**Product:** antistatic bench glove box with a transfer chamber

**Who needs it and why**
- Laboratories and small electronics shops that handle powders, wafers in carriers and bare boards under dry nitrogen or argon.
- They cannot justify a vacuum-rated box. Air, damp and static spoil their work.

**Use**
- Two gloved hands, with a clear view from the front, the sides and above.
- Large items, up to 700 x 350 mm in section, go in before the purge and are lifted no more than 400 mm above the bench. The cover opens at least 90° and stays where it is left.
- Small items, up to 200 x 150 x 200 mm high and 2.5 kg, enter later without spoiling the main atmosphere. One gloved hand moves them at least 130 mm toward the main room.
- Floor load 35 kg, spread.
- No more than 60 N at any handle.

**Gas and static**
- Overpressure up to 50 Pa; never vacuum.
- Below 2% oxygen at 8 l/min: main room within 150 minutes, chamber within 15.
- Walls, floor, gloves and whatever carries transferred items drain to one earth point, below 1 GΩ (IEC 61340-5-1).

**Size and surroundings**
- Stands on a 1500 x 750 mm bench, at most 800 mm high when shut.
- At most 30 kg, for two people to carry.
- -10 to +60 °C; wiped with water and mild detergent.

**Must fit**
- Gloves for 190 mm ports: 212 mm cuff seat, 6 mm bead, changed from outside.
- G1/4 fittings for 10 mm gas tube; 50 mm corrugated vent hose; each room has its own pair.
- Two sealed cable entries for plugs up to 40 mm.
- M6 earth terminal.

**Business**
- 300 a year.
- Factory cost at most €1,600; tooling at most €60,000.

---

**What the loads really are**

Nothing here is pumped to vacuum, so the walls carry little. I check the closures at 75 Pa, half as much again as asked. The real loads are 35 kg on the floor, which I rate at 40 kg, a chamber hung on one wall, and hands pulling on handles. The difficult demands are sealing lightly, earthing every surface and staying under 30 kg.

**Where the openings go**

A lid on the roof would mean lifting a large item over a 700 mm edge, against the 400 mm allowed. I cut the front back instead: upright to 305 mm, then leaning 35° from upright to the roof. The whole slope is the lid and the main window. The loading edge, over the catch strikes, lies at about 340 mm. The opening is 850 x 425 mm, or 412 mm at the strikes.

The glove ports set the 305 mm. A 212 mm collar must sit on flat pane, and the front pane shows 233 mm between its glazing lips. The ports stand 390 mm apart, about shoulder width.

The chamber could go on the rear or the side. On the rear, its 290 mm length would bring the depth to about 940 mm, and the bench is 750. So it hangs on the right wall.

**Frame or bonded box**

A box cemented from clear sheet needs no frame. But dissipative sheet carries charge on its surface, and cemented seams would leave each wall needing its own earth. One cracked wall would also scrap the box. I choose aluminium tubes, most of them 20 mm square, in 6063-T6, 1.5 mm thick, with grooves for the panes. Conductive EPDM channel in the grooves seals each pane and earths it all round.

Panes are 3 mm dissipative polycarbonate. Making them all 6 mm would add 1.94 m² x 3 mm x 1.2 g/cm³, up to 7 kg, to an estimated 24 kg, and use up the limit. Only the right wall is 6 mm, because it carries the chamber.

At 300 boxes a year extrusion suits the bars: four sections and a plain tube, cut to length and drilled. Each box has 30 corners, 9,000 a year, which justifies moulds. They are black dissipative PC, with cored legs that are driven into the tubes and held with elastic sealant. The angled corners also carry the groove round the bend, which needs a slide in the mould.

**A floor that rests on the bench**

The floor is 6 mm dissipative polypropylene. Held only at its edges, a strip spanning 560 mm under 840 Pa would sag some 45 mm, and the bench is 5 mm below. Six rubber feet pushed into its underside cut the span to about 220 mm and the sag to about 1 mm. Four more feet stand under the frame's corners.

Polypropylene outgrows aluminium by about 5.4 mm over 850 mm when warmed by 50 K. The floor is therefore cut 3.5 mm short in width and 2 mm in depth, beyond the channel's 3 mm back, and slides in its channel.

**Closing lightly, opening by hand**

Compression latches would seal harder, but cost more and take two movements. Magnetic catches of 4 kg do the job: three on the lid and two on each door. A 4 mm hollow sponge strip closes into a 2.7 mm gap, a squeeze of 32%. The steel strikes have slots that adjust it by 1.5 mm either way.

For the lid, the magnets give 118 N x 0.435 m = 51 N·m about the hinge. Weight adds 3 N·m, and 75 Pa takes off 7. That leaves about 76 N per metre of seal, where the strip needs 35 to 45. To open it, the hands overcome 51 + 3 + 8 of hinge friction - 24 from the seal, which is 38 N·m. At 0.384 m that is about 49 N at each of two handles.

Gas struts would need brackets and room beside the opening. Two 4 N·m friction hinges hold 8 N·m. The lid, about 2.6 kg with its centre 0.23 m out, needs 5.9 N·m at worst, when level.

**Bringing the load to the glove**

A loose tray would make the user hold the door aside and reach into the chamber. I let the door do the work. A stainless link joins a bracket on the inner door's bottom rail to a tray on two slotted polypropylene runners. Over 90° of swing the door's pin moves 190 mm into the box and the link's reach along the runners grows by 31 mm, so the tray comes out 159 mm.

At that point 101 mm of tray is still in the runners and its centre is 24 mm past their ends. A centred 3 kg load lifts the tail with 30 x 24 / 101, about 7 N, which the slot's upper side holds. One corner of the tray is clipped to clear the swinging door. A cemented rim, 240 x 175 mm inside, keeps vials aboard.

Twelve M4 screws hold the chamber. If it weighs 8 kg loaded, with its centre 145 mm out, the top three share 78 x 145 / 297 = 38 N. Metal sleeves take the screws' pull, so the plastic wall is not crushed and the gasket stops at 2 mm. The wall stands on two rigid setting blocks, so the weight does not sink into soft rubber.

**Gas, gloves and cables**

Each room has a low G1/4 inlet and a high vent. Three changes of gas leave about 21% x e⁻³ = 1% oxygen. That is about 900 l for the box and 72 l for the chamber. A silicone umbrella valve in each vent opens at 40 Pa and shuts when a glove is pulled outward, so no air is drawn back through the vent.

Collars, ring nuts and ports are turned. With 600 collars a year, large threaded moulds would eat into the tooling budget. The collars are dissipative polypropylene, with one groove for the glove's bead and one for a retaining O-ring. The ports are acetal. Each cable entry is a sponge membrane, clamped to the rear pane by two rings of 50 mm bore and pierced by the user.

Gloves, hoses, hinges, catches, valves, seals and fasteners are bought from catalogues. Panes, floor and tray are routed, gaskets die-cut, handles bent from rod, and link and strikes cut by laser.

**Putting it together**

The flat panes get their ports and channel first. Long bars are pressed edgewise on to the floor and the front, rear and top panes. Each side frame is driven together round its pane and then into the long bars. The chamber is built the same way and screwed on from inside. Tray, inner door, outer door, bonding leads and lid follow, then gloves, hoses and the earth terminal.

**Check against the brief**

- View: met; the walls, roof and lid are clear, though the chamber stands before part of the right wall.
- Large items: met, 850 x 412 mm at the strikes, over an edge at about 340 mm; the tallest go in tipped about 7° forward, which leaves about 354 mm between the strikes and the head rail's inner corner.
- Lid: met, opens to 230° and holds 8 N·m against 5.9.
- Small items: size and load met, 240 x 175 mm inside the rim, less one clipped corner, and about 247 mm high between the rim and the outer door's upper strike; rated 3 kg.
- Travel toward the main room: met, 159 mm; the tray's front edge then stands about 130 mm inside the wall.
- Floor: met by calculation, rated 40 kg.
- Handle force: about 49 N at each lid handle, and an estimated 44 N and 50 N at the outer and inner doors; to be tested. A tray drag of 10 N adds about 8 N at the inner door. Its 58 N is too near 60 to count as met, so weaker catches are needed there.
- Overpressure: closures hold at 75 Pa by calculation; leakage to be tested. The vents open at 40 Pa; the rise at 8 l/min, and the suction when a glove is pulled out against a shut valve, must be worked out before 50 Pa and "never vacuum" count as met; if suction remains, each room needs a make-up gas valve.
- Oxygen: about 113 and 9 minutes at 8 l/min; to be tested.
- Earthing below 1 GΩ: to be tested, above all where rubber and corners touch the bars' anodising, which must be bared there if it fails. The acetal ports, the catches' ABS bodies and the painted handles do not drain, so work should not rest on them.
- Bench: met, about 1,187 mm wide and 658 mm deep over collars and screws, hoses and gloves aside. The lid folded fully back overhangs the rear by about 110 mm.
- Height: met, 710 mm over the hinges.
- Mass: about 24 kg estimated, inside 30 but over my own 20 kg nominal; to be weighed.
- Temperature: room for warm growth is met. In the cold, a floor pushed to one side barely stays under the far lip, so it must be fitted centrally and needs stops, not yet in the model; sealing to be tested.
- Cleaning: met with water and mild detergent; ketones and alkalis craze the panes.
- Gloves, gas, vent, cable and earth interfaces: sizes met (212 mm seat, 6 mm bead, G1/4, 50 mm hose, 50 mm entries, M6), gloves changed from outside; the seal round a cord, once a plug has passed the pierced membrane, is to be tested, and needs a split grommet if it leaks.
- Cost and tooling: not costed; both must be, against €1,600 and €60,000, before release. Shared sections, turned ports, magnetic catches and catalogue parts serve them.

Two more weaknesses stay open. Nothing stops a user opening both chamber doors at once, which would spoil the main atmosphere; they need an interlock. The inner door also pushes aside a right glove left hanging in its path, which needs a tie-back. The model has neither.

design.py (build123d, millimetres) builds the pieces and their assembly, and ends with product, the parts list, where each made piece names the folder of its shop programs. Its other words: bodies: what moves as one, the first standing still; joins: how the copies of a body hold; joints: a tree, each at 0 in the pose drawn; holds_by: the pair that keeps a setting, or hand, or load; stops: copies that meet at the end of a range; loops: pins that close a linkage; order: each copy with the way it comes from, and how far; show: about six seconds of the product at work; flexes: a piece that bends as the hinge; bends: pressed aside as the other moves; carries: the load of its use; yearly: how many are made in a year; spec: the ratings, loads, sizes and flows of such a product; harnesses: wires and cables with their ends, holds and runs, cut to length. Part 1 of 2:

FILE: design.py
"""Antistatic bench glove box with a transfer chamber."""
from math import atan2, cos, degrees, radians, sin, sqrt, tan

from build123d import *


X, Y, Z = Vector(1, 0, 0), Vector(0, 1, 0), Vector(0, 0, 1)
UP, DOWN = (Align.CENTER, Align.CENTER, Align.MIN), (Align.CENTER, Align.CENTER, Align.MAX)
BOTH = (-1, 1)

# Box
WIDTH, DEPTH, TOP = 890, 600, 700
FOOT_D, BASE = 20, 5
STEM_D, STEM_L, FLOOR_FEET = 8, 4, GridLocations(WIDTH / 4, DEPTH / 3, 3, 2).locations
SILL_Z, LEAN = 305, 35
HEIGHT = TOP - BASE
HEAD_Y = (TOP - SILL_Z) * tan(radians(LEAN))
SLOPE_L = (TOP - SILL_Z) / cos(radians(LEAN))
SLOPE, OUTWARD = Z.rotate(Axis.X, -LEAN), -Y.rotate(Axis.X, -LEAN)

# Frame system
TUBE, WALL, LIP, GROOVE, EDGE_R = 20, 1.5, 10, 6, 1.5
SQUARE, SILL, HEAD = (90, TUBE), (180 - LEAN, 27), (90 + LEAN, 30)  # angle between a section's flanks, and their width
LEG, LEG_WALL, LEG_LEAD, RIB, TIGHT, DRAFT = 18, 2, 0.8, 0.8, 0.04, 0.5

# Glazing
PANE, PLATE = 3, 6
PANE_IN = WALL + (GROOVE - PANE) / 2  # from the frame's face to the pane
CHANNEL, SQUEEZE = 3, 0.3  # the rubber channel's hollow back, which gives as a pane grows warm, and its squeeze a side
FLOOR_PLAY_X, FLOOR_PLAY_Y = 3.5, 2  # the floor grows more than that back gives, and is cut so much short to slide in its channel
BLOCK_L, BLOCK_PITCH = 80, 300  # setting blocks, on which the right wall and the chamber stand in the frame
GASKET, SEAT = 3, 2  # sponge gaskets, free and squeezed

# Transfer chamber
CHAMBER_W, CHAMBER_D, CHAMBER_H = 290, 260, 325
WALL_GASKET, WALL_SEAT = GASKET, SEAT  # its gasket, free and squeezed as far as the screws' sleeves allow
CHAMBER_X, CHAMBER_Y, CHAMBER_Z = WIDTH + WALL_SEAT, (DEPTH - CHAMBER_D) / 2, 52
CHAMBER = Vector(CHAMBER_X + CHAMBER_W / 2, DEPTH / 2, CHAMBER_Z + CHAMBER_H / 2)
WALL_SCREW_IN, WALL_SCREW_Y, WALL_SCREW_Z, EAR_R = 14, 85, 115, 8
SPACER_D, SPACER_HOLE = 6, 6.5  # a metal sleeve keeps each screw's pull off the wall, and leaves the wall room to grow

# Lid and doors
LID_H, LID_START, GAP = 460, SILL[1] - TUBE, 2.7
SEAL_IN, SEAL_W, SEAL_H = 2.5, 6, 4
HANDLE_D, HANDLE_PITCH, HANDLE_H, HANDLE_R, HANDLE_TAP, HANDLE_DRILL = 8, 96, 32, 12, 12, 15
HANDLE_IN, HANDLE_LOW = 14, 30  # from a door's side, and from its lower edge
PILLAR_D, PILLAR_L, PILLAR_HOLE = 8, 18, 8.2  # a metal spacer, sealed into the stile, takes each handle screw's pull and earths the handle
HINGE_L, HINGE_W, HINGE_T, HINGE_HOLE, HINGE_PITCH, HINGE_Z = 50, 36, GAP, 12, 34, 103
FRICTION_L, FRICTION_R, FRICTION_T, FRICTION_PIN, FRICTION_PITCH, FRICTION_X = 34, 5, 3, 6, 16, 394
FRICTION_MOVING, FRICTION_FIXED = 14, 42  # from the lid's axis to each leaf's screws
LID_SWING = 230.7  # until the handles lie on the rear corners
CATCH_L, CATCH_W, CATCH_H, CATCH_PITCH, CATCH_IN, CATCH_POLE = 46, 14, 13, 35, 14.5, 8.5
LID_CATCH_X, DOOR_CATCH_X, INNER_CATCH_Z = (-300, 0, 300), 100, (-70, 70)
STRIKE_L, STRIKE_W, STRIKE_T, STRIKE_R, STRIKE_HOLE, STRIKE_PITCH, STRIKE_TRAVEL = 40, 20, 1.5, 2, 14, 24, 3

# Tray and its drive
RUNNER, RUNNER_H, RUNNER_L, RUNNER_Y, RUNNER_SCREW_X, RUNNER_SCREW_Y = 12, 20, 270, 100, 130.5, 102
TRACK_Z, TRACK_DEEP, TRACK_PLAY = 9, 4, 0.4
TRAY_L, TRAY_CLIP, TRAY_R = 250, 65, 10
TRAY_W = 2 * (RUNNER_Y - RUNNER / 2 + TRACK_DEEP - TRACK_PLAY)
RIM_W, RIM_H = 5, 10
LINK_L, LINK_W, LINK_T, LINK_BOW, LINK_EYE = 160, 24, 2, 24, 8
BUSH_D, BUSH_H, BUSH_PLAY, BUSH_WASHER = 14, 2, 0.25, 1.6
PIN_HOLE, PIN_PLAY, PIN_RECESS, PIN_SINK = 6, 0.1, 10, 2.5
PIN_SHOULDER = BUSH_H + LINK_T + BUSH_PLAY
PIN_TOP = PIN_SHOULDER + BUSH_WASHER + PLATE - PIN_SINK
BRACKET_L, BRACKET_W, BRACKET_HEEL, BRACKET_PIN, BRACKET_PITCH = 36, 30, 10, 23, 18
BRACKET_H = TRACK_Z + PLATE
CRANK_Y, TRAY_PIN_Y = -40, 65  # the link's pins, from the chamber's middle

# Glove ports, with two grooves as in ISO 11933
GLOVE_PITCH, GLOVE_Z = 390, 151
COLLAR_D, COLLAR_BORE, COLLAR_L, COLLAR_NOSE, COLLAR_NECK = 212, 178, 45, 6, 16
COLLAR_THREAD, PORT_THREAD, PITCH, NUT_H, NECK_LEAD = 190, 48, 2, 10, 1.5
THREAD_PLAY, CREST_PLAY = {COLLAR_THREAD: 0.5, PORT_THREAD: 0.3}, 0.18  # the plastic necks' flanks and crests are cut so much under size
BEAD_Z, CORD_Z, FURROW_R, BEAD, CORD = 7, 17, 3.5, 6, 5
CORD_FREE, CORD_BORE = 195, 206  # the O-ring's bore as sold, and stretched over the cuff
GLOVE_T, CUFF_Z, FINGER_D = 0.8, 22, 22
SLEEVE = [(20, 4, 79, 79), (120, 24, 60, 55), (220, 46, 48, 36), (295, 60, 39, 25), (350, 67, 48, 21), (395, 68, 54, 18)]  # reach, droop, half width, half height
FINGERS = [(-34, 372, -7, 90), (-12, 372, -2, 108), (12, 372, 2, 116), (34, 372, 6, 106), (15, 315, 35, 105)]  # across, reach, splay, length

# Gas ports and cable lead-ins
PORT_D, PORT_FLANGE, PORT_NECK = 80, 6, 18
VENT_BORE, VENT_SOCKET, VENT_STEPS = 40, 20, [(70, 17), (62, 28)]
HOSE_D, HOSE_RIB, HOSE_PITCH = 50, 1.2, 6
HOSE_CORD, HOSE_CORD_FREE, HOSE_CORD_BORE = 3, 46, 47.2  # O-rings in the hose's first and third furrow, as sold and as fitted
SOCKET_D, SOCKET_MOUTH, SOCKET_LEAD = 52.6, 54.6, 2.5  # squeezes them by a fifth
SOCKET_Z = VENT_STEPS[-1][1] - VENT_SOCKET
VALVE_D, VALVE_T, VALVE_DOME, VALVE_STEM, VALVE_BULB, VALVE_LIFT = 35, 0.6, 1.5, 4, 5.2, 5
WEB, WEB_D, WEB_HOLE, WEB_HOLES = 3, 45, 9, PolarLocations(11, 6).locations  # the valve's seat
INLET_D, INLET_L, INLET_BORE, INLET_DEEP, SPANNER_D, SPANNER_PITCH = 72, 22, 6, 14, 4, 56
G_QUARTER, G_PITCH, G_TAP, G_DRILL, COUPLING_H = 13.16, 1.337, 10, 11.8, 24  # G1/4, ISO 228
PORT_Y, VENT_Z, INLET_Z = 510, 620, 96
CHAMBER_PORT_X, CHAMBER_PORT_Z = 66, 86
LEAD_X, LEAD_Z, LEAD_D, LEAD_BORE, LEAD_T, LEAD_BEVEL, LEAD_CIRCLE, LEAD_TURN = 351, 605, 88, 50, 8, 2, 70, 40

# Earth point, M6
RIVET_HOLE, RIVET_D, RIVET_L, RIVET_HEAD = 9, 8.9, 14, 1.5
LUG_T, LUG_NECK, LUG_L, LUG_Z, TOOTHED = 0.8, 11, 21.5, 2, 0.7
BOND_OUTER, BOND_INNER, BOND_BASE, BOND_CHAMBER = 85, 85, 160, 55  # screws of the bonding leads, from the middles of their bars

# Holes
PILOT_29, CORE_4, FREE_3, FREE_4, SINK_3, PORT_PLAY = 2.3, 3.3, 3.4, 4.5, 6.8, 0.5
RIVET_3, RIVET_4, RIVET_SINK = 5, 6, 0.5  # for the flush rivet nuts under the hinges
FLUSH_3, FLUSH_4 = (3, RIVET_3, 9, 5), (4, RIVET_4, 10.5, 6)  # their thread, body, length and neck
CLOSED_HEAD, CLOSED_HEAD_H, CLOSED_L, CLOSED_NECK, CLOSED_BORE = 9, 1, 16, 5.5, 15  # the chamber's closed-end rivet nuts
SPACER_L = PLATE + WALL_SEAT - CLOSED_HEAD_H  # the sleeves stand on their heads
WASHER_3, WASHER_4 = 0.5, 0.8  # nylon washers seal the screws that pass through a pane to the open air


def at(origin, y, z):
    """The place with that origin and those y and z axes."""
    return Plane(origin, y.cross(z), z).location


def pair(pitch, middle=0):
    return [middle - pitch / 2, middle + pitch / 2]


def three(pitch):
    return [-pitch, 0, pitch]


def clear(span):
    """The length of the bar between two square corners."""
    return span - 2 * TUBE


# Each door's frame has its origin in the middle of the outer face, y upward and z inward.
FLIP = Rot(180, 0, 0)
SILL_EDGE = Vector(WIDTH / 2, 0, SILL_Z)
LID = at(SILL_EDGE + SLOPE * (LID_START + LID_H / 2) + OUTWARD * (GAP + TUBE), SLOPE, -OUTWARD)
OUTER = at((CHAMBER.X, CHAMBER_Y - GAP - TUBE, CHAMBER.Z), Z, Y)
INNER = at((WIDTH - PLATE - GAP - TUBE, CHAMBER.Y, CHAMBER.Z), Z, X)
LID_AXIS = SILL_EDGE + OUTWARD * (GAP + TUBE + FRICTION_R)
LID_AXIS += SLOPE * ((TOP + FRICTION_R - LID_AXIS.Z) / SLOPE.Z)
OUTER_AXIS = Vector(CHAMBER_X + CHAMBER_W + HINGE_T, CHAMBER_Y - GAP, CHAMBER.Z)
INNER_AXIS = Vector(WIDTH - PLATE - HINGE_T, CHAMBER_Y + CHAMBER_D + HINGE_T, CHAMBER.Z)
TRAY = Vector(CHAMBER.X, CHAMBER.Y, CHAMBER_Z + TUBE + TRACK_Z)
CRANK_PIN = Vector(INNER.position.X + CATCH_IN + BRACKET_PIN, CHAMBER.Y + CRANK_Y, TRAY.Z - BUSH_WASHER - PIN_SHOULDER)
LINK_RUN = Vector(sqrt(LINK_L**2 - (TRAY_PIN_Y - CRANK_Y) ** 2), TRAY_PIN_Y - CRANK_Y)
TRAY_PIN = CRANK_PIN + LINK_RUN
WALL_SCREWS = [(CHAMBER.Y + y, z) for z in pair(CHAMBER_H - 2 * WALL_SCREW_IN, CHAMBER.Z) for y in three(WALL_SCREW_Y)]
WALL_SCREWS += [(y, CHAMBER.Z + z) for y in pair(CHAMBER_D - 2 * WALL_SCREW_IN, CHAMBER.Y) for z in three(WALL_SCREW_Z)]
BLOCKS = [Pos(y, BASE + TUBE + CHANNEL / 2) for y in pair(BLOCK_PITCH, CHAMBER.Y)]


# ---- Bars: lengths of four extrusions and of a plain tube


def outline(form, inset=0, depth=TUBE):
    """A bar's tube: the outer edge at the origin, the first flank along x."""
    angle, flank = form
    mitre, far, deep = 1 / tan(radians(angle / 2)), flank - inset, depth - inset
    first = [(inset * mitre, inset), (far, inset), (far, deep)]
    bend = [(deep * mitre, deep), second_flank(form, far, deep)] if form != SQUARE else []
    return [*first, *bend, second_flank(form, far, inset)]


def second_flank(form, along, deep):
    a = radians(form[0])
    return along * cos(a) + deep * sin(a), along * sin(a) - deep * cos(a)


def drilled(face, places, offset, d, sink=0):
    """Holes through one wall. The front carries the first lip, the back lies opposite; the outer and inner walls join them."""
    frames = {"front": ((0, offset, 0), -Z), "back": ((0, offset, TUBE), Z), "outer": ((0, 0, offset), -Y), "inner": ((0, TUBE, offset), Y),
              "sill": ((0, *second_flank(SILL, SILL[1], offset)), Y.rotate(Axis.X, SILL[0]))}
    origin, normal = frames[face]
    return [(Pos(x, 0, 0) * Plane(origin, X, normal).location, d, sink) for x in places]


def bar(length, grooves, holes=(), form=SQUARE):
    """A bar along x, its outer edge on the axis. The lips of each groove are mitred to meet those of the next bar, and end square at an angled corner."""
    angle, flank = form
    with BuildPart() as piece:
        with BuildSketch(Plane.YZ) as section:
            Polygon(*outline(form), align=None)
            fillet(section.vertices().sort_by_distance((0, 0, 0))[0], EDGE_R)
            Polygon(*outline(form, WALL), align=None, mode=Mode.SUBTRACT)
        extrude(amount=length / 2, both=True)
        for plane, inward, corners in zip((Plane.XY, Plane.XY.rotated((angle, 0, 0))), (1, -1), grooves):
            start, end = (length / 2 - LIP * (corner == SQUARE) for corner in corners)
            with BuildSketch(plane, plane.offset(inward * (WALL + GROOVE))):
                Polygon((-length / 2, flank), (length / 2, flank), (end, flank + LIP), (-start, flank + LIP), align=None)
            extrude(amount=inward * WALL)
        for place, d, sink in holes:
            with Locations(place):
                if sink:
                    CounterSinkHole(d / 2, d / 2 + sink, WALL, 90)
                else:
                    Hole(d / 2, WALL)
    return piece.part


PLAIN = (SQUARE, SQUARE)  # a groove between two square corners
ONE, TWO = [PLAIN], [PLAIN, PLAIN]
STRIKE_IN = CATCH_IN + CATCH_POLE + STRIKE_HOLE - TUBE - GAP
BOND_HOLES = {name: drilled(face, [x], offset, PILOT_29) for name, face, x, offset in (
    ("outer door", "outer", -BOND_OUTER, TUBE / 2), ("sill", "front", BOND_OUTER, TUBE / 2), ("inner door", "outer", BOND_INNER, TUBE / 2),
    ("inside", "back", -BOND_BASE, CATCH_IN), ("chamber", "front", -BOND_CHAMBER, TUBE / 2), ("outside", "front", 0, TUBE / 2))}


def handle_holes(middle):
    return [hole for face, d in (("front", FREE_4), ("back", PILLAR_HOLE)) for hole in drilled(face, pair(HANDLE_PITCH, middle), HANDLE_IN, d)]


def catch_holes(*middles):
    return drilled("inner", [x for middle in middles for x in pair(CATCH_PITCH, middle)], CATCH_IN, PILOT_29)


def strike_holes(face, middles, offset=STRIKE_IN):
    return drilled(face, [x for middle in middles for x in pair(STRIKE_PITCH, middle)], offset, PILOT_29)


def hinge_holes(face, offset):
    return drilled(face, [x for k in BOTH for x in pair(HINGE_PITCH, k * HINGE_Z)], offset, RIVET_3, RIVET_SINK)


def wall_holes(reach):
    return drilled("outer", three(reach), WALL_SCREW_IN, RIVET_4)


def runner_holes():
    return drilled("back", pair(2 * RUNNER_SCREW_Y), CHAMBER_W / 2 - RUNNER_SCREW_X, PILOT_29)


def handle_drop(height):
    """How far below a door's middle the middle of a low handle lies."""
    return height / 2 - HANDLE_LOW - HANDLE_PITCH / 2


def make_long_bar():
    return bar(clear(WIDTH), TWO)


def make_earth_bar():
    return bar(clear(WIDTH), TWO, drilled("outer", [0], TUBE / 2, RIVET_HOLE))


def make_base_bar():
    return bar(clear(DEPTH), TWO)


def make_right_base_bar():
    return bar(clear(DEPTH), TWO, BOND_HOLES["inside"] + BOND_HOLES["outside"])


def make_rear_post():
    return bar(clear(HEIGHT), TWO)


FRONT_POST_L, TOP_BAR_L, SLOPE_BAR_L = SILL_Z - SILL[1] - BASE - TUBE, DEPTH - TUBE - HEAD_Y - HEAD[1], SLOPE_L - SILL[1] - HEAD[1]


def make_left_front_post():
    return bar(FRONT_POST_L, [(SILL, SQUARE), PLAIN])


def make_right_front_post():
    return bar(FRONT_POST_L, [(SQUARE, SILL), PLAIN])


def make_left_top_bar():
    return bar(TOP_BAR_L, [(SQUARE, HEAD), PLAIN])


def make_right_top_bar():
    return bar(TOP_BAR_L, [(HEAD, SQUARE), PLAIN])


def make_slope_bar():
    return bar(SLOPE_BAR_L, [(HEAD, SILL)])


def make_sill():
    return bar(clear(WIDTH), ONE, strike_holes("sill", LID_CATCH_X), SILL)


def make_head_rail():
    screws = [x for k in BOTH for x in pair(FRICTION_PITCH, k * FRICTION_X)]
    return bar(clear(WIDTH), ONE, drilled("front", screws, LID_AXIS.Y + FRICTION_FIXED - HEAD_Y, RIVET_4, RIVET_SINK), HEAD)


def make_lid_top_rail():
    screws = [x for k in BOTH for x in pair(FRICTION_PITCH, k * FRICTION_X)]
    return bar(clear(WIDTH), ONE, drilled("front", screws, LID_H / 2 + FRICTION_MOVING - (LID_AXIS - LID.position).dot(SLOPE), RIVET_4, RIVET_SINK))


def make_lid_bottom_rail():
    return bar(clear(WIDTH), ONE, catch_holes(*LID_CATCH_X))


def make_lid_left_stile():
    return bar(clear(LID_H), ONE, handle_holes(-handle_drop(LID_H)))


def make_lid_right_stile():
    return bar(clear(LID_H), ONE, handle_holes(handle_drop(LID_H)))


def make_chamber_rear_bar():
    return bar(clear(CHAMBER_W), TWO)


def make_chamber_head():
    return bar(clear(CHAMBER_W), ONE, strike_holes("back", [DOOR_CATCH_X]))


def make_chamber_sill():
    return bar(clear(CHAMBER_W), ONE, strike_holes("back", [-DOOR_CATCH_X]) + BOND_HOLES["sill"])


def make_end_top_bar():
    return bar(clear(CHAMBER_D), TWO)


def make_end_bottom_bar():
    return bar(clear(CHAMBER_D), TWO, runner_holes())


def make_end_rear_post():
    return bar(clear(CHAMBER_H), TWO)


def make_end_front_post():
    return bar(clear(CHAMBER_H), ONE, hinge_holes("front", HINGE_HOLE - GAP))


def make_wall_top_bar():
    return bar(clear(CHAMBER_D), ONE, wall_holes(WALL_SCREW_Y))


def make_wall_bottom_bar():
    return bar(clear(CHAMBER_D), ONE, wall_holes(WALL_SCREW_Y) + runner_holes() + BOND_HOLES["chamber"])


def make_wall_rear_post():
    return bar(clear(CHAMBER_H), ONE, wall_holes(WALL_SCREW_Z))


def make_wall_front_post():
    return bar(clear(CHAMBER_H), [], wall_holes(WALL_SCREW_Z) + strike_holes("back", INNER_CATCH_Z, STRIKE_IN - PLATE - WALL_SEAT))


def make_hinge_stile():
    return bar(clear(CHAMBER_H), ONE, hinge_holes("outer", TUBE - HINGE_HOLE))


def make_outer_stile():
    return bar(clear(CHAMBER_H), ONE, handle_holes(0))


def make_outer_bottom_rail():
    return bar(clear(CHAMBER_W), ONE, catch_holes(DOOR_CATCH_X) + BOND_HOLES["outer door"])


def make_outer_top_rail():
    return bar(clear(CHAMBER_W), ONE, catch_holes(-DOOR_CATCH_X))


def make_inner_stile():
    return bar(clear(CHAMBER_H), ONE, handle_holes(handle_drop(CHAMBER_H)) + catch_holes(*INNER_CATCH_Z))


def make_inner_top_rail():
    return bar(clear(CHAMBER_D), ONE)


def make_inner_bottom_rail():
    return bar(clear(CHAMBER_D), ONE, drilled("inner", pair(BRACKET_PITCH, CRANK_Y), CATCH_IN, PILOT_29) + BOND_HOLES["inner door"])


# ---- Corners: dissipative mouldings. Their legs are driven into the bars with elastic adhesive sealant, which fills and holds where a tube runs large


def corner_groove(form):
    """What a slide takes out of an angled corner: the side pane's groove, and the room over its inner lip."""
    angle, flank = form
    mitre, flare = Plane.XZ.rotated((0, 0, angle / 2)), (LIP + 1) * tan(radians(DRAFT))
    with BuildPart() as piece:
        with BuildSketch(Plane.YZ):
            for z, high in ((WALL, GROOVE), (2 * WALL + GROOVE, TUBE)):
                Polygon((TUBE, z), (TUBE + LIP + 1, z - flare), (TUBE + LIP + 1, z + high + flare), (TUBE, z + high), align=None)
        extrude(amount=flank + 1)
        split(bisect_by=mitre)
        mirror(about=mitre)
    return piece.part


def corner(form, side_legs):
    """A block with a hollow leg along z, and channel legs that open the same way. An angled one has lips that carry the groove from bar to bar."""
    angle, flank = form
    lip = LIP * (form != SQUARE)
    inset = WALL - TIGHT
    side = TUBE - 2 * inset
    roots = [Location((flank, TUBE / 2, TUBE - inset)), Location((*second_flank(form, flank, TUBE / 2), TUBE - inset), angle)][:side_legs]

    def free(edge):
        middle = edge.center()
        return all(Plane(root).to_local_coords(middle).X < -1 for root in roots) and not (lip and middle.Y > TUBE)

    with BuildPart() as leg:
        with BuildSketch():
            with Locations((LEG / 2 - 0.5, 0)):
                Rectangle(LEG + 1, side)
        extrude(amount=-side, taper=DRAFT)
        chamfer(leg.faces().sort_by(Axis.X)[-1].edges().sort_by(Axis.Z)[:3], LEG_LEAD)
        with BuildSketch():
            Rectangle(LEG - LEG_WALL, side - 2 * LEG_WALL, align=(Align.MIN, Align.CENTER))
        extrude(amount=LEG_WALL - side, taper=DRAFT, mode=Mode.SUBTRACT)
    with BuildPart() as piece:
        with BuildSketch(Plane.XY.offset(TUBE - inset)) as parting:
            Polygon(*outline(form, depth=TUBE + lip), align=None)
            fillet(parting.vertices().filter_by(free), EDGE_R + 0.5)
        extrude(amount=inset - TUBE, taper=DRAFT)
        fillet(piece.edges().group_by(Axis.Z)[0].filter_by(free), EDGE_R)
        extrude(parting.sketch, amount=inset, taper=DRAFT)
        if lip:
            add(corner_groove(form), mode=Mode.SUBTRACT)
        with BuildSketch(Plane.XY.offset(TUBE)):
            Polygon(*outline(form, WALL + 0.1), align=None)
        extrude(amount=LEG, taper=DRAFT)
        chamfer(piece.edges().group_by(Axis.Z)[-1], LEG_LEAD)
        with Locations([edge @ 0.5 + Z * TUBE for edge in Wire.make_polygon(outline(form, inset + RIB)).edges()]):  # crush ribs grip along the drafted leg
            Cylinder(RIB, LEG - 2, align=UP)
        with BuildSketch(Plane.XY.offset(TUBE + LEG)):
            Polygon(*outline(form, inset + LEG_WALL), align=None)
        extrude(amount=LEG_WALL + 1 - TUBE - LEG, taper=DRAFT, mode=Mode.SUBTRACT)
        with Locations(roots):
            add(leg.part)
    return piece.part


def make_corner():
    return corner(SQUARE, 2)


def make_sill_corner():
    return corner(SILL, 2)


def make_head_corner():
    return corner(HEAD, 2)


def make_door_corner():
    with BuildPart() as piece:
        add(corner(SQUARE, 1))
        with BuildSketch(Plane.XZ):  # a handle's spacer passes through this notch
            with Locations((HANDLE_LOW, HANDLE_IN + 1)):
                Trapezoid(PILLAR_HOLE + 0.2, PILLAR_HOLE + 2, 88, rotation=180)
        extrude(amount=-TUBE, mode=Mode.SUBTRACT)
    return piece.part


# ---- Panes and their rubber channels; a bay is the outline of the grooves' bottoms


def bay(width, height):
    return [(-width / 2, -height / 2), (width / 2, -height / 2), (width / 2, height / 2), (-width / 2, height / 2)]


FLOOR_BAY, REAR_BAY, LID_BAY = (bay(clear(WIDTH), clear(span)) for span in (DEPTH, HEIGHT, LID_H))
TOP_BAY, FRONT_BAY = bay(clear(WIDTH), TOP_BAR_L), bay(clear(WIDTH), FRONT_POST_L)
SIDE_BAY = [(TUBE, BASE + TUBE), (DEPTH - TUBE, BASE + TUBE), (DEPTH - TUBE, TOP - TUBE),
            (HEAD_Y + TUBE / tan(radians(HEAD[0] / 2)), TOP - TUBE), (TUBE, SILL_Z - TUBE / tan(radians(SILL[0] / 2)))]
DECK_BAY, FACE_BAY, END_BAY = (bay(clear(a), clear(b)) for a, b in ((CHAMBER_W, CHAMBER_D), (CHAMBER_W, CHAMBER_H), (CHAMBER_D, CHAMBER_H)))
FRONT_Z, REAR_Z = BASE + TUBE + FRONT_POST_L / 2, BASE + HEIGHT / 2


def pane(points, holes=(), thick=False):
    """A pane for a bay; a thick one is rebated, so that it lies flush with the frame."""
    with BuildPart() as piece:
        for inset, thickness in [(CHANNEL, PANE), (LIP + CHANNEL, PLATE)][: 1 + thick]:
            with BuildSketch():
                Polygon(*points, align=None)
                offset(amount=-inset, kind=Kind.INTERSECTION)
            extrude(amount=thickness)
        for places, d in holes:
            with Locations(places):
                Hole(d / 2)
    return piece.part


def make_setting_block():
    with BuildPart() as piece:
        Box(BLOCK_L, CHANNEL, PANE, align=UP)
    return piece.part


def channel(points, blocks=()):
    """Conductive rubber channel, mitred round a pane: it seals the pane and earths it to the frame. Its fins and hollow back are drawn full"""
    with BuildPart() as piece:
        with BuildSketch(Plane.XY.offset(PANE / 2)):
            Polygon(*points, align=None)
        extrude(amount=GROOVE / 2 + SQUEEZE, both=True)
        chamfer(piece.edges().filter_by(Plane.XY), 1)  # leads it in between the lips
        for inset, half in ((CHANNEL, PANE / 2), (LIP, GROOVE)):
            with BuildSketch(Plane.XY.offset(PANE / 2)):
                Polygon(*points, align=None)
                offset(amount=-inset, kind=Kind.INTERSECTION)
            extrude(amount=half, both=True, mode=Mode.SUBTRACT)
        for place in blocks:  # only the back is cut out; both flanks seal on
            add(place * make_setting_block(), mode=Mode.SUBTRACT)
    return piece.part


def make_floor():
    with BuildPart() as piece:
        add(pane(bay(clear(WIDTH) - FLOOR_PLAY_X, clear(DEPTH) - FLOOR_PLAY_Y), thick=True))
        with Locations([Pos(Z=PLATE) * place for place in FLOOR_FEET]):
            Hole(STEM_D / 2, STEM_L)
    return piece.part


def make_rear_pane():
    middles = [Pos(k * LEAD_X, LEAD_Z - REAR_Z) for k in BOTH]
    return pane(REAR_BAY, [(middles, LEAD_BORE), ([m * s for m in middles for s in PolarLocations(LEAD_CIRCLE / 2, 3, LEAD_TURN)], FREE_4)])


def make_top_pane():
    return pane(TOP_BAY)


def make_front_pane():
    return pane(FRONT_BAY, [([(x, GLOVE_Z - FRONT_Z) for x in pair(GLOVE_PITCH)], COLLAR_THREAD + PORT_PLAY)])


def make_left_pane():
    return pane(SIDE_BAY)


def doorway():
    """The opening from the box to the chamber, with an ear round each screw"""
    with BuildSketch() as opening:
        with Locations((CHAMBER.Y, CHAMBER.Z)):
            Rectangle(clear(CHAMBER_D) + 1, clear(CHAMBER_H) + 1)
        with Locations(WALL_SCREWS):
            Circle(EAR_R, mode=Mode.SUBTRACT)
        fillet(opening.edges().filter_by(GeomType.LINE).vertices(), 5)
    return opening.sketch


def make_right_wall():
    hinge_screws = [(INNER_AXIS.Y + HINGE_HOLE, z) for k in BOTH for z in pair(HINGE_PITCH, CHAMBER.Z + k * HINGE_Z)]
    with BuildPart() as piece:
        add(pane(SIDE_BAY, [([(PORT_Y, VENT_Z), (PORT_Y, INLET_Z)], PORT_THREAD + PORT_PLAY), (WALL_SCREWS, SPACER_HOLE), (hinge_screws, FREE_3)], thick=True))
        extrude(doorway(), amount=PLATE, mode=Mode.SUBTRACT)
    return piece.part


def make_lid_pane():
    return pane(LID_BAY)


def make_deck_pane():
    return pane(DECK_BAY)


def make_end_pane():
    return pane(END_BAY)


def make_outer_pane():
    return pane(FACE_BAY)


def make_port_pane():
    return pane(FACE_BAY, [([(k * CHAMBER_PORT_X, -k * CHAMBER_PORT_Z) for k in BOTH], PORT_THREAD + PORT_PLAY)])


def door_seal(width, height):
    """Self-adhesive sponge strip on a door's back; its hollow D section is drawn full"""
    with BuildPart() as piece:
        with BuildSketch():
            Rectangle(width - 2 * SEAL_IN, height - 2 * SEAL_IN)
            offset(amount=-SEAL_W, mode=Mode.SUBTRACT)
        extrude(amount=SEAL_H)
    return piece.part


def make_chamber_gasket():
    with BuildPart() as piece:
        with BuildSketch():
            with Locations((CHAMBER.Y, CHAMBER.Z)):
                RectangleRounded(CHAMBER_D - 2 * EDGE_R, CHAMBER_H - 2 * EDGE_R, 1)
            add(doorway(), mode=Mode.SUBTRACT)
            with Locations(WALL_SCREWS):  # the rivet nuts' heads locate it
                Circle(CLOSED_HEAD / 2, mode=Mode.SUBTRACT)
        extrude(amount=WALL_GASKET)
    return piece.part


# ---- Ports: each stands on its gasket at z = 0, with its threaded neck toward -z


def ring(outside, bore, height):
    with BuildPart() as piece:
        Cylinder(outside / 2, height, align=UP)
        Hole(bore / 2)
    return piece.part


def make_glove_collar():
    with BuildPart() as piece:
        Cylinder(COLLAR_D / 2, COLLAR_L, align=UP)
        Cylinder(COLLAR_THREAD / 2, COLLAR_NECK, align=DOWN)
        chamfer(piece.edges().sort_by(Axis.Z)[0], NECK_LEAD)
        Cylinder(COLLAR_BORE / 2, 2 * COLLAR_L, mode=Mode.SUBTRACT)
        fillet(piece.edges().group_by(Axis.Z)[-1], COLLAR_NOSE)
        with Locations((0, 0, BEAD_Z), (0, 0, CORD_Z)):
            Torus(COLLAR_D / 2, FURROW_R, mode=Mode.SUBTRACT)
    return piece.part


def ring_nut(outside, thread):
    with BuildPart() as piece:
        add(ring(outside, thread, NUT_H))
        chamfer(piece.edges().filter_by(GeomType.CIRCLE).group_by(SortBy.RADIUS)[-1], 1)
        with PolarLocations((outside + thread) / 4, 2):  # for a pin spanner
            Hole(SPANNER_D / 2, NUT_H / 2)
    return piece.part


def make_collar_nut():
    return ring_nut(COLLAR_D, COLLAR_THREAD)


def make_port_nut():
    return ring_nut(PORT_D, PORT_THREAD)


def make_collar_gasket():
    return ring(COLLAR_D, COLLAR_THREAD + PORT_PLAY, GASKET)


def make_port_gasket():
    return ring(PORT_D, PORT_THREAD + PORT_PLAY, GASKET)


def port(steps, bore):
    with BuildPart() as piece:
        for d, height in [(PORT_D, PORT_FLANGE), *steps]:
            Cylinder(d / 2, height, align=UP)
            chamfer(piece.edges().sort_by(Axis.Z)[-1], 1)
        Cylinder(PORT_THREAD / 2, PORT_NECK, align=DOWN)
        chamfer(piece.edges().sort_by(Axis.Z)[0], NECK_LEAD)
        Cylinder(bore / 2, PORT_D, mode=Mode.SUBTRACT)
    return piece.part


def make_vent_port():
    """A pierced web behind the hose's socket is the seat of the vent valve"""
    top = VENT_STEPS[-1][1]
    with BuildPart() as piece:
        add(port(VENT_STEPS, VALVE_STEM))
        Cylinder(VENT_BORE / 2, PORT_NECK, align=DOWN, mode=Mode.SUBTRACT)
        with Locations((0, 0, top)):
            CounterBoreHole(WEB_D / 2, SOCKET_D / 2, VENT_SOCKET, top - WEB)  # for 50 mm corrugated hose with its O-rings
            Cone(SOCKET_D / 2, SOCKET_MOUTH / 2, SOCKET_LEAD, align=DOWN, mode=Mode.SUBTRACT)
        with Locations(WEB_HOLES):
            Hole(WEB_HOLE / 2)
    return piece.part


def make_gas_inlet():
    with BuildPart() as piece:
        add(port([(INLET_D, INLET_L)], INLET_BORE))
        with Locations((0, 0, INLET_L)):
            CounterBoreHole(G_DRILL / 2, G_QUARTER / 2, G_TAP, INLET_DEEP)
            with PolarLocations(SPANNER_PITCH / 2, 2, 90):
                Hole(SPANNER_D / 2, SPANNER_D)
    return piece.part


def lead_disc(thickness):
    with BuildPart() as piece:
        Cylinder(LEAD_D / 2, thickness, align=UP)
        with PolarLocations(LEAD_CIRCLE / 2, 3):
            Hole(FREE_4 / 2)
    return piece.part


def make_lead_in_ring():
    with BuildPart() as piece:
        add(lead_disc(LEAD_T))
        chamfer(piece.faces().sort_by(Axis.Z)[-1].outer_wire().edges(), LEAD_BEVEL)
        Hole(LEAD_BORE / 2)
    return piece.part


def make_membrane():
    """Shuts a lead-in until the user pierces it for a cord."""
    return lead_disc(GASKET)


# ---- Handles, strikes, tray and link


def make_handle():
    with BuildPart() as piece:
        with BuildLine(Plane.XZ):
            left, right = pair(HANDLE_PITCH)
            FilletPolyline((left, 0), (left, HANDLE_H), (right, HANDLE_H), (right, 0), radius=HANDLE_R)
        with BuildSketch():
            with Locations((left, 0)):
                Circle(HANDLE_D / 2)
        sweep()
        with Locations(Pos(left, 0) * FLIP, Pos(right, 0) * FLIP):
            CounterBoreHole(CORE_4 / 2, 2, HANDLE_TAP, HANDLE_DRILL)  # M4
    return piece.part


def strike_slots():
    """They set the seal's squeeze, either way."""
    with BuildSketch() as slots:
        with Locations([(x, STRIKE_HOLE) for x in pair(STRIKE_PITCH)]):
            SlotCenterToCenter(STRIKE_TRAVEL, FREE_3, rotation=90)
    return slots.sketch


def make_strike():
    """An angle of magnetic steel: the catch meets its upright at y = 0."""
    with BuildPart() as piece:
        with BuildSketch(Plane.YZ) as section:
            Polygon((0, 0), (STRIKE_W, 0), (STRIKE_W, STRIKE_T), (STRIKE_T, STRIKE_T), (STRIKE_T, CATCH_H), (0, CATCH_H), align=None)
            fillet(section.vertices().sort_by_distance((0, 0, 0))[1], STRIKE_T)
            fillet(section.vertices().sort_by_distance((0, 0, 0))[0], 2 * STRIKE_T)
        extrude(amount=STRIKE_L / 2, both=True)
        fillet([edge for edge in piece.edges() if abs(edge.length - STRIKE_T) < 0.01], STRIKE_R)
        extrude(strike_slots(), amount=STRIKE_T, mode=Mode.SUBTRACT)
    return piece.part


def make_runner():
    with BuildPart() as piece:
        Box(RUNNER_L, RUNNER, RUNNER_H, align=UP)
        with Locations((0, RUNNER / 2, TRACK_Z)):
            Box(RUNNER_L, 2 * TRACK_DEEP, PLATE + TRACK_PLAY, align=UP, mode=Mode.SUBTRACT)
        with Locations([(k * RUNNER_SCREW_X, RUNNER_Y - RUNNER_SCREW_Y) for k in BOTH]):
            Hole(FREE_3 / 2)
    return piece.part


def tray_plan(inset=0):
    """The tray's outline, narrower by inset at each side."""
    with BuildSketch() as plan:
        Rectangle(TRAY_L, TRAY_W - 2 * inset)
        chamfer(plan.vertices().group_by(Axis.X)[0].sort_by(Axis.Y)[-1], TRAY_CLIP - inset)  # clears the swinging door
        fillet(plan.vertices(), TRAY_R)
    return plan.sketch


def make_tray():
    """The link runs under it, and the head of the link's screw lies below its face."""
    with BuildPart() as piece:
        extrude(tray_plan(), amount=PLATE)
        with Locations((TRAY_PIN.X - TRAY.X, TRAY_PIN_Y, PLATE)):
            CounterBoreHole(PIN_HOLE / 2, PIN_RECESS / 2, PIN_SINK)
    return piece.part


def make_tray_rim():
    """Cemented on the tray between the runners; it keeps vials from rolling off."""
    with BuildPart() as piece:
        with BuildSketch():
            add(tray_plan(RIM_W))
            offset(amount=-RIM_W, mode=Mode.SUBTRACT)
        extrude(amount=RIM_H)
    return piece.part


def make_link():
    with BuildPart() as piece:
        with BuildSketch():
            SlotArc(Edge.make_three_point_arc((0, 0), (LINK_L / 2, LINK_BOW), (LINK_L, 0)), LINK_W)
            with Locations((0, 0), (LINK_L, 0)):
                Circle(LINK_EYE / 2, mode=Mode.SUBTRACT)
        extrude(amount=LINK_T)
    return piece.part


def make_link_bush():
    """The link lies on its flange. Its spigot passes a washer and the tray or bracket, which an M4 screw traps from above."""
    with BuildPart() as piece:
        for d, height in ((BUSH_D, BUSH_H), (LINK_EYE - BUSH_PLAY, PIN_SHOULDER), (PIN_HOLE - PIN_PLAY, PIN_TOP)):
            Cylinder(d / 2, height, align=UP)
        Hole(2)
    return piece.part


def make_link_bracket():
    """Its heel sits on the inner door's bottom rail; its nose reaches over the chamber's threshold."""
    with BuildPart() as piece:
        with BuildSketch():
            with Locations(((BRACKET_L - BRACKET_HEEL) / 2, 0)):
                RectangleRounded(BRACKET_L, BRACKET_W, 3)
        extrude(amount=BRACKET_H)
        with Locations(((BRACKET_L + BRACKET_HEEL) / 2, 0)):
            Box(BRACKET_L, BRACKET_W, TRACK_Z, align=UP, mode=Mode.SUBTRACT)
        with Locations([(0, y) for y in pair(BRACKET_PITCH)]):
            Hole(FREE_3 / 2)
        with Locations((BRACKET_PIN, 0, BRACKET_H)):
            CounterBoreHole(PIN_HOLE / 2, PIN_RECESS / 2, PIN_SINK)
    return piece.part


# ---- Bought parts


def arm(inset, thumb):
    """A glove's sleeve and hand as a solid, smaller by inset all round."""
    with BuildPart() as piece:
        with BuildSketch(Plane.XY.offset(CUFF_Z)):
            Circle(COLLAR_BORE / 2 - inset)
        for reach, droop, wide, high in SLEEVE:
            with BuildSketch(Plane((0, -droop, inset - reach))):
                Ellipse(wide - inset, high - inset)
        loft()
        for across, reach, splay, length in FINGERS:
            with BuildSketch(Plane((thumb * across, -SLEEVE[-2][1], -reach), -Z.rotate(Axis.Y, -thumb * splay), Y)) as finger:
                with Locations((length / 2, 0)):
                    SlotOverall(length - 2 * inset, FINGER_D - 2 * inset)
                split(bisect_by=Plane.XZ)
            revolve(axis=Axis(finger.workplanes[0].origin, finger.workplanes[0].x_dir))
    return piece.part


def glove(thumb):
    """The cuff is folded back over the collar, its bead in the groove nearest the pane. The sleeve's folds are left out"""
    middle, wall = (COLLAR_D + COLLAR_BORE) / 4, (COLLAR_D - COLLAR_BORE) / 2
    with BuildPart() as piece:
        add(arm(0, thumb))
        add(arm(GLOVE_T, thumb), mode=Mode.SUBTRACT)
        with BuildSketch(Plane.XZ):
            for skin, mode in ((GLOVE_T, Mode.ADD), (0, Mode.SUBTRACT)):
                with BuildSketch(mode=mode):
                    with Locations((middle, 0)):
                        RectangleRounded(wall + 2 * skin, 2 * (COLLAR_L + skin), COLLAR_NOSE + skin)
                    with Locations((COLLAR_D / 2, CORD_Z)):
                        Circle(FURROW_R - skin, mode=Mode.SUBTRACT)
            Rectangle(2 * middle, 2 * CUFF_Z, mode=Mode.SUBTRACT)
            split(bisect_by=Plane.ZX.offset(BEAD_Z))
            with Locations((COLLAR_D / 2 - FURROW_R + BEAD / 2, BEAD_Z)):
                Circle(BEAD / 2)
        revolve(axis=Axis.Z)
    return piece.part


def make_left_glove():
    return glove(1)


def make_right_glove():
    return glove(-1)


def o_ring(bore, cord):
    with BuildPart() as piece:
        Torus((bore + cord) / 2, cord / 2)
    return piece.part


def make_vent_valve():
    """An umbrella valve: its bulb is pulled through the web, and its skirt lies on the seat until the gas lifts it. Suction shuts it."""
    stem, rim = VALVE_STEM / 2, VALVE_D / 2
    with BuildPart() as piece:
        with BuildSketch(Plane.XZ):
            Polygon((0, -WEB - 4), (1, -WEB - 4), (VALVE_BULB / 2, -WEB - 1), (VALVE_BULB / 2, -WEB), (stem, -WEB), (stem, VALVE_DOME), (rim / 2, VALVE_DOME),
                    (rim - 1.5, 0), (rim, 0), (rim, VALVE_T), (rim / 2, VALVE_DOME + VALVE_T), (0, VALVE_DOME + 2 * VALVE_T), align=None)
        revolve(axis=Axis.Z)
    return piece.part


def hose(straight, radius, angle):
    """Corrugated hose that leaves along z and bends toward x; half a metre of its 5 m is drawn, with a smooth bore"""
    with BuildLine(Plane.XZ) as route:
        Line((0, 0), (0, straight))
        JernArc((0, straight), (0, 1), radius, -angle)
    path = route.wire()
    steps = range(0, int(path.length), HOSE_PITCH // 2)
    planes = [Plane(path @ (s / path.length), Y, path % (s / path.length)) for s in steps]
    with BuildPart() as piece:
        loft([Face(Wire.make_circle(HOSE_D / 2 - HOSE_RIB * (k % 2), plane)) for k, plane in enumerate(planes)], ruled=True)
        with BuildSketch():
            Circle(VENT_BORE / 2)
        sweep(path=path, mode=Mode.SUBTRACT)
    return piece.part


def make_box_vent_hose():
    return hose(170, 1200, 15)


def make_chamber_vent_hose():
    return hose(75, 230, 118)


def make_coupling():
    with BuildPart() as piece:
        Cylinder(8.4, COUPLING_H - 3, align=UP)
        Cylinder(7, COUPLING_H, align=UP)
        with BuildSketch():
            RegularPolygon(17 / 2, 6, major_radius=False)
        extrude(amount=5.5)
        Cylinder(G_QUARTER / 2, 7, align=DOWN)
        Hole(3.5)
    return piece.part


def friction_leaf(reach, knuckles):
    """A leaf of the lid's hinge, whose axis is x: its screws lie at y = reach."""
    way = 1 if reach > 0 else -1
    near, far = way * (FRICTION_R + 0.5), reach + way * 9
    with BuildPart() as piece:
        with BuildSketch(Plane.XY.offset(-FRICTION_R)) as plate:
            with Locations((0, (near + far) / 2)):
                Rectangle(FRICTION_L, abs(far - near))
            fillet(plate.vertices().sort_by_distance((0, 0, 0))[-2:], 3)
            with Locations([(x, reach) for x in pair(FRICTION_PITCH)]):
                Circle(FREE_4 / 2, mode=Mode.SUBTRACT)
        extrude(amount=FRICTION_T)
        for x, wide in knuckles:
            with Locations((x, near / 2, -FRICTION_R)):
                Box(wide, abs(near), FRICTION_T, align=UP)
            with Locations(Plane.YZ.offset(x)):
                Cylinder(FRICTION_R, wide)
    return piece.part


def make_lid_hinge_base():
    with BuildPart() as piece:
        add(friction_leaf(FRICTION_FIXED, [(x, 8) for x in pair(FRICTION_L - 8)]))
        with Locations(Plane.YZ):
            Hole(FRICTION_PIN / 2)
    return piece.part


def make_lid_hinge_pin():
    with BuildPart() as piece:
        with Locations(Plane.YZ):
            Cylinder(FRICTION_PIN / 2, FRICTION_L)
            Cylinder(FRICTION_PIN / 2, 50, align=UP)
        with Locations(Plane.YZ.offset(FRICTION_L / 2)):  # disc springs, and the nut that sets their friction
            Cylinder(4.5, 9, align=UP)
        with BuildSketch(Plane.YZ.offset(FRICTION_L / 2 + 9)):
            RegularPolygon(4, 6, major_radius=False)
        extrude(amount=8)
    return piece.part


def make_lid_hinge_leaf():
    with BuildPart() as piece:
        add(friction_leaf(-FRICTION_MOVING, [(0, FRICTION_L - 16)]))
        with Locations(Plane.YZ):
            Hole(FRICTION_PIN / 2 + 0.02)
    return piece.part


def hinge_leaf(knuckles):
    """A leaf of a door hinge, whose axis is z: it reaches along +x, its back at y = -HINGE_T."""
    with BuildPart() as piece:
        with Locations((HINGE_T + 0.2, 0)):
            Box(HINGE_W / 2 - HINGE_T - 0.2, HINGE_T, HINGE_L, align=(Align.MIN, Align.MAX, Align.CENTER))
        fillet(piece.edges().filter_by(Axis.Y).group_by(Axis.X)[-1], 3)
        for z, high in knuckles:
            with Locations((0, 0, z)):
                Cylinder(HINGE_T - 0.1, high)
                Box(HINGE_T + 1, HINGE_T - 0.1, high, align=(Align.MIN, Align.MAX, Align.CENTER))
        with Locations([at((HINGE_HOLE, 0, z), Z, Y) for z in pair(HINGE_PITCH)]):
            CounterSinkHole(FREE_3 / 2, SINK_3 / 2, counter_sink_angle=90)
    return piece.part


def make_door_hinge_base():
    with BuildPart() as piece:
        add(hinge_leaf([(z, HINGE_L / 4) for z in pair(HINGE_L * 3 / 4)]))
        Cylinder(1.5, HINGE_L)
    return piece.part


def make_door_hinge_leaf():
    with BuildPart() as piece:
        add(hinge_leaf([(0, HINGE_L / 2 - 0.2)]))
        Cylinder(1.53, HINGE_L, mode=Mode.SUBTRACT)
    return piece.part


def make_catch():
    """It seats on z = 0, with its poles at y = 0."""
    deep = CATCH_W - 0.8
    with BuildPart() as piece:
        with Locations((0, deep / 2 - CATCH_W)):
            Box(CATCH_L, deep, 3, align=UP)
            fillet(piece.edges().filter_by(Axis.Z), 3)
            Box(24, deep, CATCH_H, align=UP)
        with BuildSketch():
            with Locations([(x, deep / 2 - CATCH_W) for x in pair(CATCH_PITCH)]):
                SlotOverall(6, 3.5, rotation=90)
        extrude(amount=3, mode=Mode.SUBTRACT)
        with Locations([(0, -0.5, z) for z in pair(7.5, CATCH_H / 2 + 1)]):
            Box(20, 1, 1.5)
    return piece.part


def make_foot():
    with BuildPart() as piece:
        Cone(FOOT_D / 2 - 1.6, FOOT_D / 2, BASE, align=DOWN)
    return piece.part


def make_floor_foot():
    with BuildPart() as piece:
        add(make_foot())
        Cylinder(STEM_D / 2 + 0.2, STEM_L - 0.2, align=UP)
    return piece.part


def screw(d, length, head, high, sunk=False, socket=0, flange=0):
    """A pan, flanged or countersunk head, with a cross recess or a hexagon socket."""
    with BuildPart() as piece:
        if sunk:
            Cone(d / 2, head / 2, high, align=DOWN)
        else:
            Cylinder(head / 2, high, align=UP)
            fillet(piece.edges().sort_by(Axis.Z)[-1], 0.7 * high)
        if flange:
            Cylinder(flange / 2, 0.8, align=UP)
        Cylinder(d / 2, length, align=DOWN)
        with BuildSketch(Plane.XY.offset(0 if sunk else high)):
            if socket:
                RegularPolygon(socket / 2, 6, major_radius=False)
            else:
                Rectangle(d, d / 4)
                Rectangle(d / 4, d)
        extrude(amount=-high / 2, mode=Mode.SUBTRACT)
    return piece.part


def nut(d, flats, high):
    with BuildPart() as piece:
        with BuildSketch():
            RegularPolygon(flats / 2, 6, major_radius=False)
            Circle(d / 2, mode=Mode.SUBTRACT)
        extrude(amount=high)
    return piece.part


def make_wall_hinge_nut():
    """A dome nut, which lets no gas out along the thread."""
    with BuildPart() as piece:
        add(nut(3, 5.5, 2.4))
        Cylinder(2.6, 6, align=UP)
        fillet(piece.edges().sort_by(Axis.Z)[-1], 2.4)
        Hole(1.5, 3.6)
    return piece.part


def flush_nut(d, hole, length, neck):
    """A countersunk rivet nut, drawn before its neck folds"""
    with BuildPart() as piece:
        Cone(hole / 2, hole / 2 + RIVET_SINK, RIVET_SINK, align=DOWN)
        Cylinder(hole / 2, length, align=DOWN)
        CounterBoreHole(d / 2, hole / 2 - 0.65, neck)
    return piece.part


def make_wall_rivet_nut():
    """Its closed end lets no gas into the bar. It is drawn before its neck folds"""
    with BuildPart() as piece:
        Cylinder(CLOSED_HEAD / 2, CLOSED_HEAD_H, align=UP)
        Cylinder(RIVET_4 / 2, CLOSED_L, align=DOWN)
        CounterBoreHole(2, RIVET_4 / 2 - 0.65, CLOSED_NECK, CLOSED_BORE)
    return piece.part


def make_earth_nut():
    """A rivet nut, drawn before it is set; its knurl bites into the bare edge of its hole."""
    with BuildPart() as piece:
        Cylinder(6.5, RIVET_HEAD, align=UP)
        Cylinder(RIVET_D / 2, RIVET_L, align=DOWN)
        chamfer(piece.edges().sort_by(Axis.Z)[0], 0.4)
        with Locations((0, 0, -0.6)):
            with PolarLocations(RIVET_D / 2, 24):
                Box(0.3, 0.06 * RIVET_D, RIVET_L - 0.6, align=DOWN, mode=Mode.SUBTRACT)
        with Locations((0, 0, RIVET_HEAD)):
            CounterBoreHole(3, 3.6, 9)
    return piece.part


def make_earth_lug():
    with BuildPart() as piece:
        Cylinder(6, LUG_T, align=UP)
        Box(LUG_NECK - 0.2, 3.4, LUG_T, align=(Align.MIN, Align.CENTER, Align.MIN))
        Hole(3.2)
        with Locations(at((LUG_NECK - LUG_T, 0, LUG_Z), Z, X)):
            add(ring(2 * LUG_Z, 2 * (LUG_Z - LUG_T), 4.8))
    return piece.part


def make_earth_lug_sleeve():
    with BuildPart() as piece:
        with Locations(at((LUG_NECK, 0, LUG_Z), Z, X)):
            add(ring(4.9, 2 * LUG_Z + 0.06, LUG_L - LUG_NECK))
        fillet(piece.edges().group_by(Axis.X)[-1].sort_by(SortBy.RADIUS)[-1], 0.2)
    return piece.part


def make_earth_screw():
    with BuildPart() as piece:
        with BuildSketch():
            RegularPolygon(5, 6, major_radius=False)
        extrude(amount=4)
        Cylinder(3, 20, align=DOWN)
    return piece.part


# ---- Places


def cube(x, y, z, middle):
    """A square corner at that point of a frame, its legs toward the frame's middle."""
    a, b, c = (axis * (1 if (middle - Vector(x, y, z)).dot(axis) > 0 else -1) for axis in (X, Y, Z))
    return at((x, y, z), b if a.cross(b).dot(c) > 0 else a, c)


def chamber_bar(lip, other):
    """The bar on that edge of the chamber from which its two flanks run these ways."""
    return at(CHAMBER - Vector(*(v * size / 2 for v, size in zip(lip + other, (CHAMBER_W, CHAMBER_D, CHAMBER_H)))), lip, other)


def door_bars(door, width, height):
    """Bottom rail, first stile, top rail, second stile."""
    return [door * Rot(0, 0, 90 * k) * Pos(0, -span / 2) for k, span in enumerate((height, width, height, width))]


def door_corners(door, width, height, across=False):
    """Round a door, from the bottom rail's start. The channel legs lie in the stiles or, across, in the rails."""
    places = []
    for i, k in ((-1, -1), (1, -1), (1, 1), (-1, 1)):
        channel_leg, hollow_leg = (X * -i, Y * -k) if across else (Y * -k, X * -i)
        deep = hollow_leg.cross(channel_leg)
        places.append(door * at((i * width / 2, k * height / 2, TUBE * (deep.Z < 0)), deep, hollow_leg))
    return places


def catch_on(rail, x):
    return rail * at((x, TUBE, CATCH_IN + CATCH_POLE), Z, Y)


def leaves(axis, reach, face):
    """The two hinge leaves on a door's axis that reach one way, with their faces toward another."""
    return [at(axis + Z * (k * HINGE_Z), face, reach.cross(face)) for k in BOTH]


def each(places, *shifts):
    return [place * shift for place in places for shift in shifts]


def copies(piece, places):
    return [place * piece for place in places]


MIDDLE = Vector(WIDTH / 2, DEPTH / 2, REAR_Z)
SIDES = ((0, X), (WIDTH, -X))
TOP_Y = DEPTH - TUBE - TOP_BAR_L / 2
SLOPE_MIDDLE = Z * SILL_Z + SLOPE * (SILL[1] + SLOPE_BAR_L / 2)
CORNERS = [cube(x, y, z, MIDDLE) for x in (0, WIDTH) for y, z in ((0, BASE), (DEPTH, BASE), (DEPTH, TOP))]
CORNERS += [cube(x, CHAMBER.Y + y, CHAMBER.Z + z, CHAMBER) for x in pair(CHAMBER_W, CHAMBER.X) for y, z in bay(CHAMBER_D, CHAMBER_H)]
DOOR_CORNERS = door_corners(LID, WIDTH, LID_H) + door_corners(OUTER, CHAMBER_W, CHAMBER_H, across=True) + door_corners(INNER, CHAMBER_D, CHAMBER_H)
LID_BARS, OUTER_BARS, INNER_BARS = door_bars(LID, WIDTH, LID_H), door_bars(OUTER, CHAMBER_W, CHAMBER_H), door_bars(INNER, CHAMBER_D, CHAMBER_H)

FLOOR_AT = at((MIDDLE.X, MIDDLE.Y, BASE + PLATE), Y, -Z)
REAR_AT = at((MIDDLE.X, DEPTH - PANE_IN, REAR_Z), Z, -Y)
TOP_AT = at((MIDDLE.X, TOP_Y, TOP - PANE_IN), Y, -Z)
FRONT_AT = at((MIDDLE.X, PANE_IN, FRONT_Z), Z, Y)
LEFT_AT, RIGHT_AT = at((PANE_IN, 0, 0), Z, X), at((WIDTH - PLATE, 0, 0), Z, X)
LID_AT, OUTER_AT, INNER_AT = each([LID, OUTER, INNER], Pos(Z=PANE_IN))
DECKS_AT = [at(CHAMBER + Z * (k * (CHAMBER_H / 2 - PANE_IN)), Y, Z * -k) for k in BOTH]
PORTS_AT = at(CHAMBER + Y * (CHAMBER_D / 2 - PANE_IN), Z, -Y)
END_AT = at(CHAMBER + X * (CHAMBER_W / 2 - PANE_IN), Z, -X)

COLLARS = [at((x, PANE_IN - SEAT, GLOVE_Z), Z, -Y) for x in pair(GLOVE_PITCH, MIDDLE.X)]
VENTS, INLETS = ([RIGHT_AT * Pos(PORT_Y, z, PLATE + SEAT), PORTS_AT * Pos(k * CHAMBER_PORT_X, -k * CHAMBER_PORT_Z, -SEAT) * FLIP] for k, z in zip(BOTH, (VENT_Z, INLET_Z)))
PORT_NUTS = [place * Pos(Z=-SEAT - wall - NUT_H) for place, wall in zip(VENTS + INLETS, 2 * (PLATE, PANE))]
VALVES, HOSES = each(VENTS, Pos(Z=WEB)), each(VENTS, Pos(Z=SOCKET_Z))
COUPLINGS = each(INLETS, Pos(Z=INLET_L))
LEADS = [REAR_AT * Pos(k * LEAD_X, LEAD_Z - REAR_Z) * Rot(0, 0, LEAD_TURN) for k in BOTH]
LEAD_SCREWS = each(LEADS, *PolarLocations(LEAD_CIRCLE / 2, 3))
EARTH = at((MIDDLE.X, DEPTH, BASE + TUBE / 2), Z, Y)
LUG = EARTH * Pos(Z=RIVET_HEAD)
LEFT_BASE, RIGHT_BASE = (at((x, MIDDLE.Y, BASE), Z, inward) for x, inward in SIDES)
BONDS = {name: place * BOND_HOLES[name][0][0] for name, place in (
    ("outer door", OUTER_BARS[0]), ("sill", chamber_bar(Y, Z)), ("inner door", INNER_BARS[0]), ("inside", RIGHT_BASE), ("chamber", chamber_bar(X, Z)), ("outside", RIGHT_BASE))}

HANDLES = [stile * Pos(x, HANDLE_IN) * FLIP for stile, x in ((LID_BARS[1], -handle_drop(LID_H)), (LID_BARS[3], handle_drop(LID_H)), (OUTER_BARS[1], 0), (INNER_BARS[3], handle_drop(CHAMBER_H)))]
PILLARS = each(HANDLES, *[Pos(x, 0, -WALL) * FLIP for x in pair(HANDLE_PITCH)])
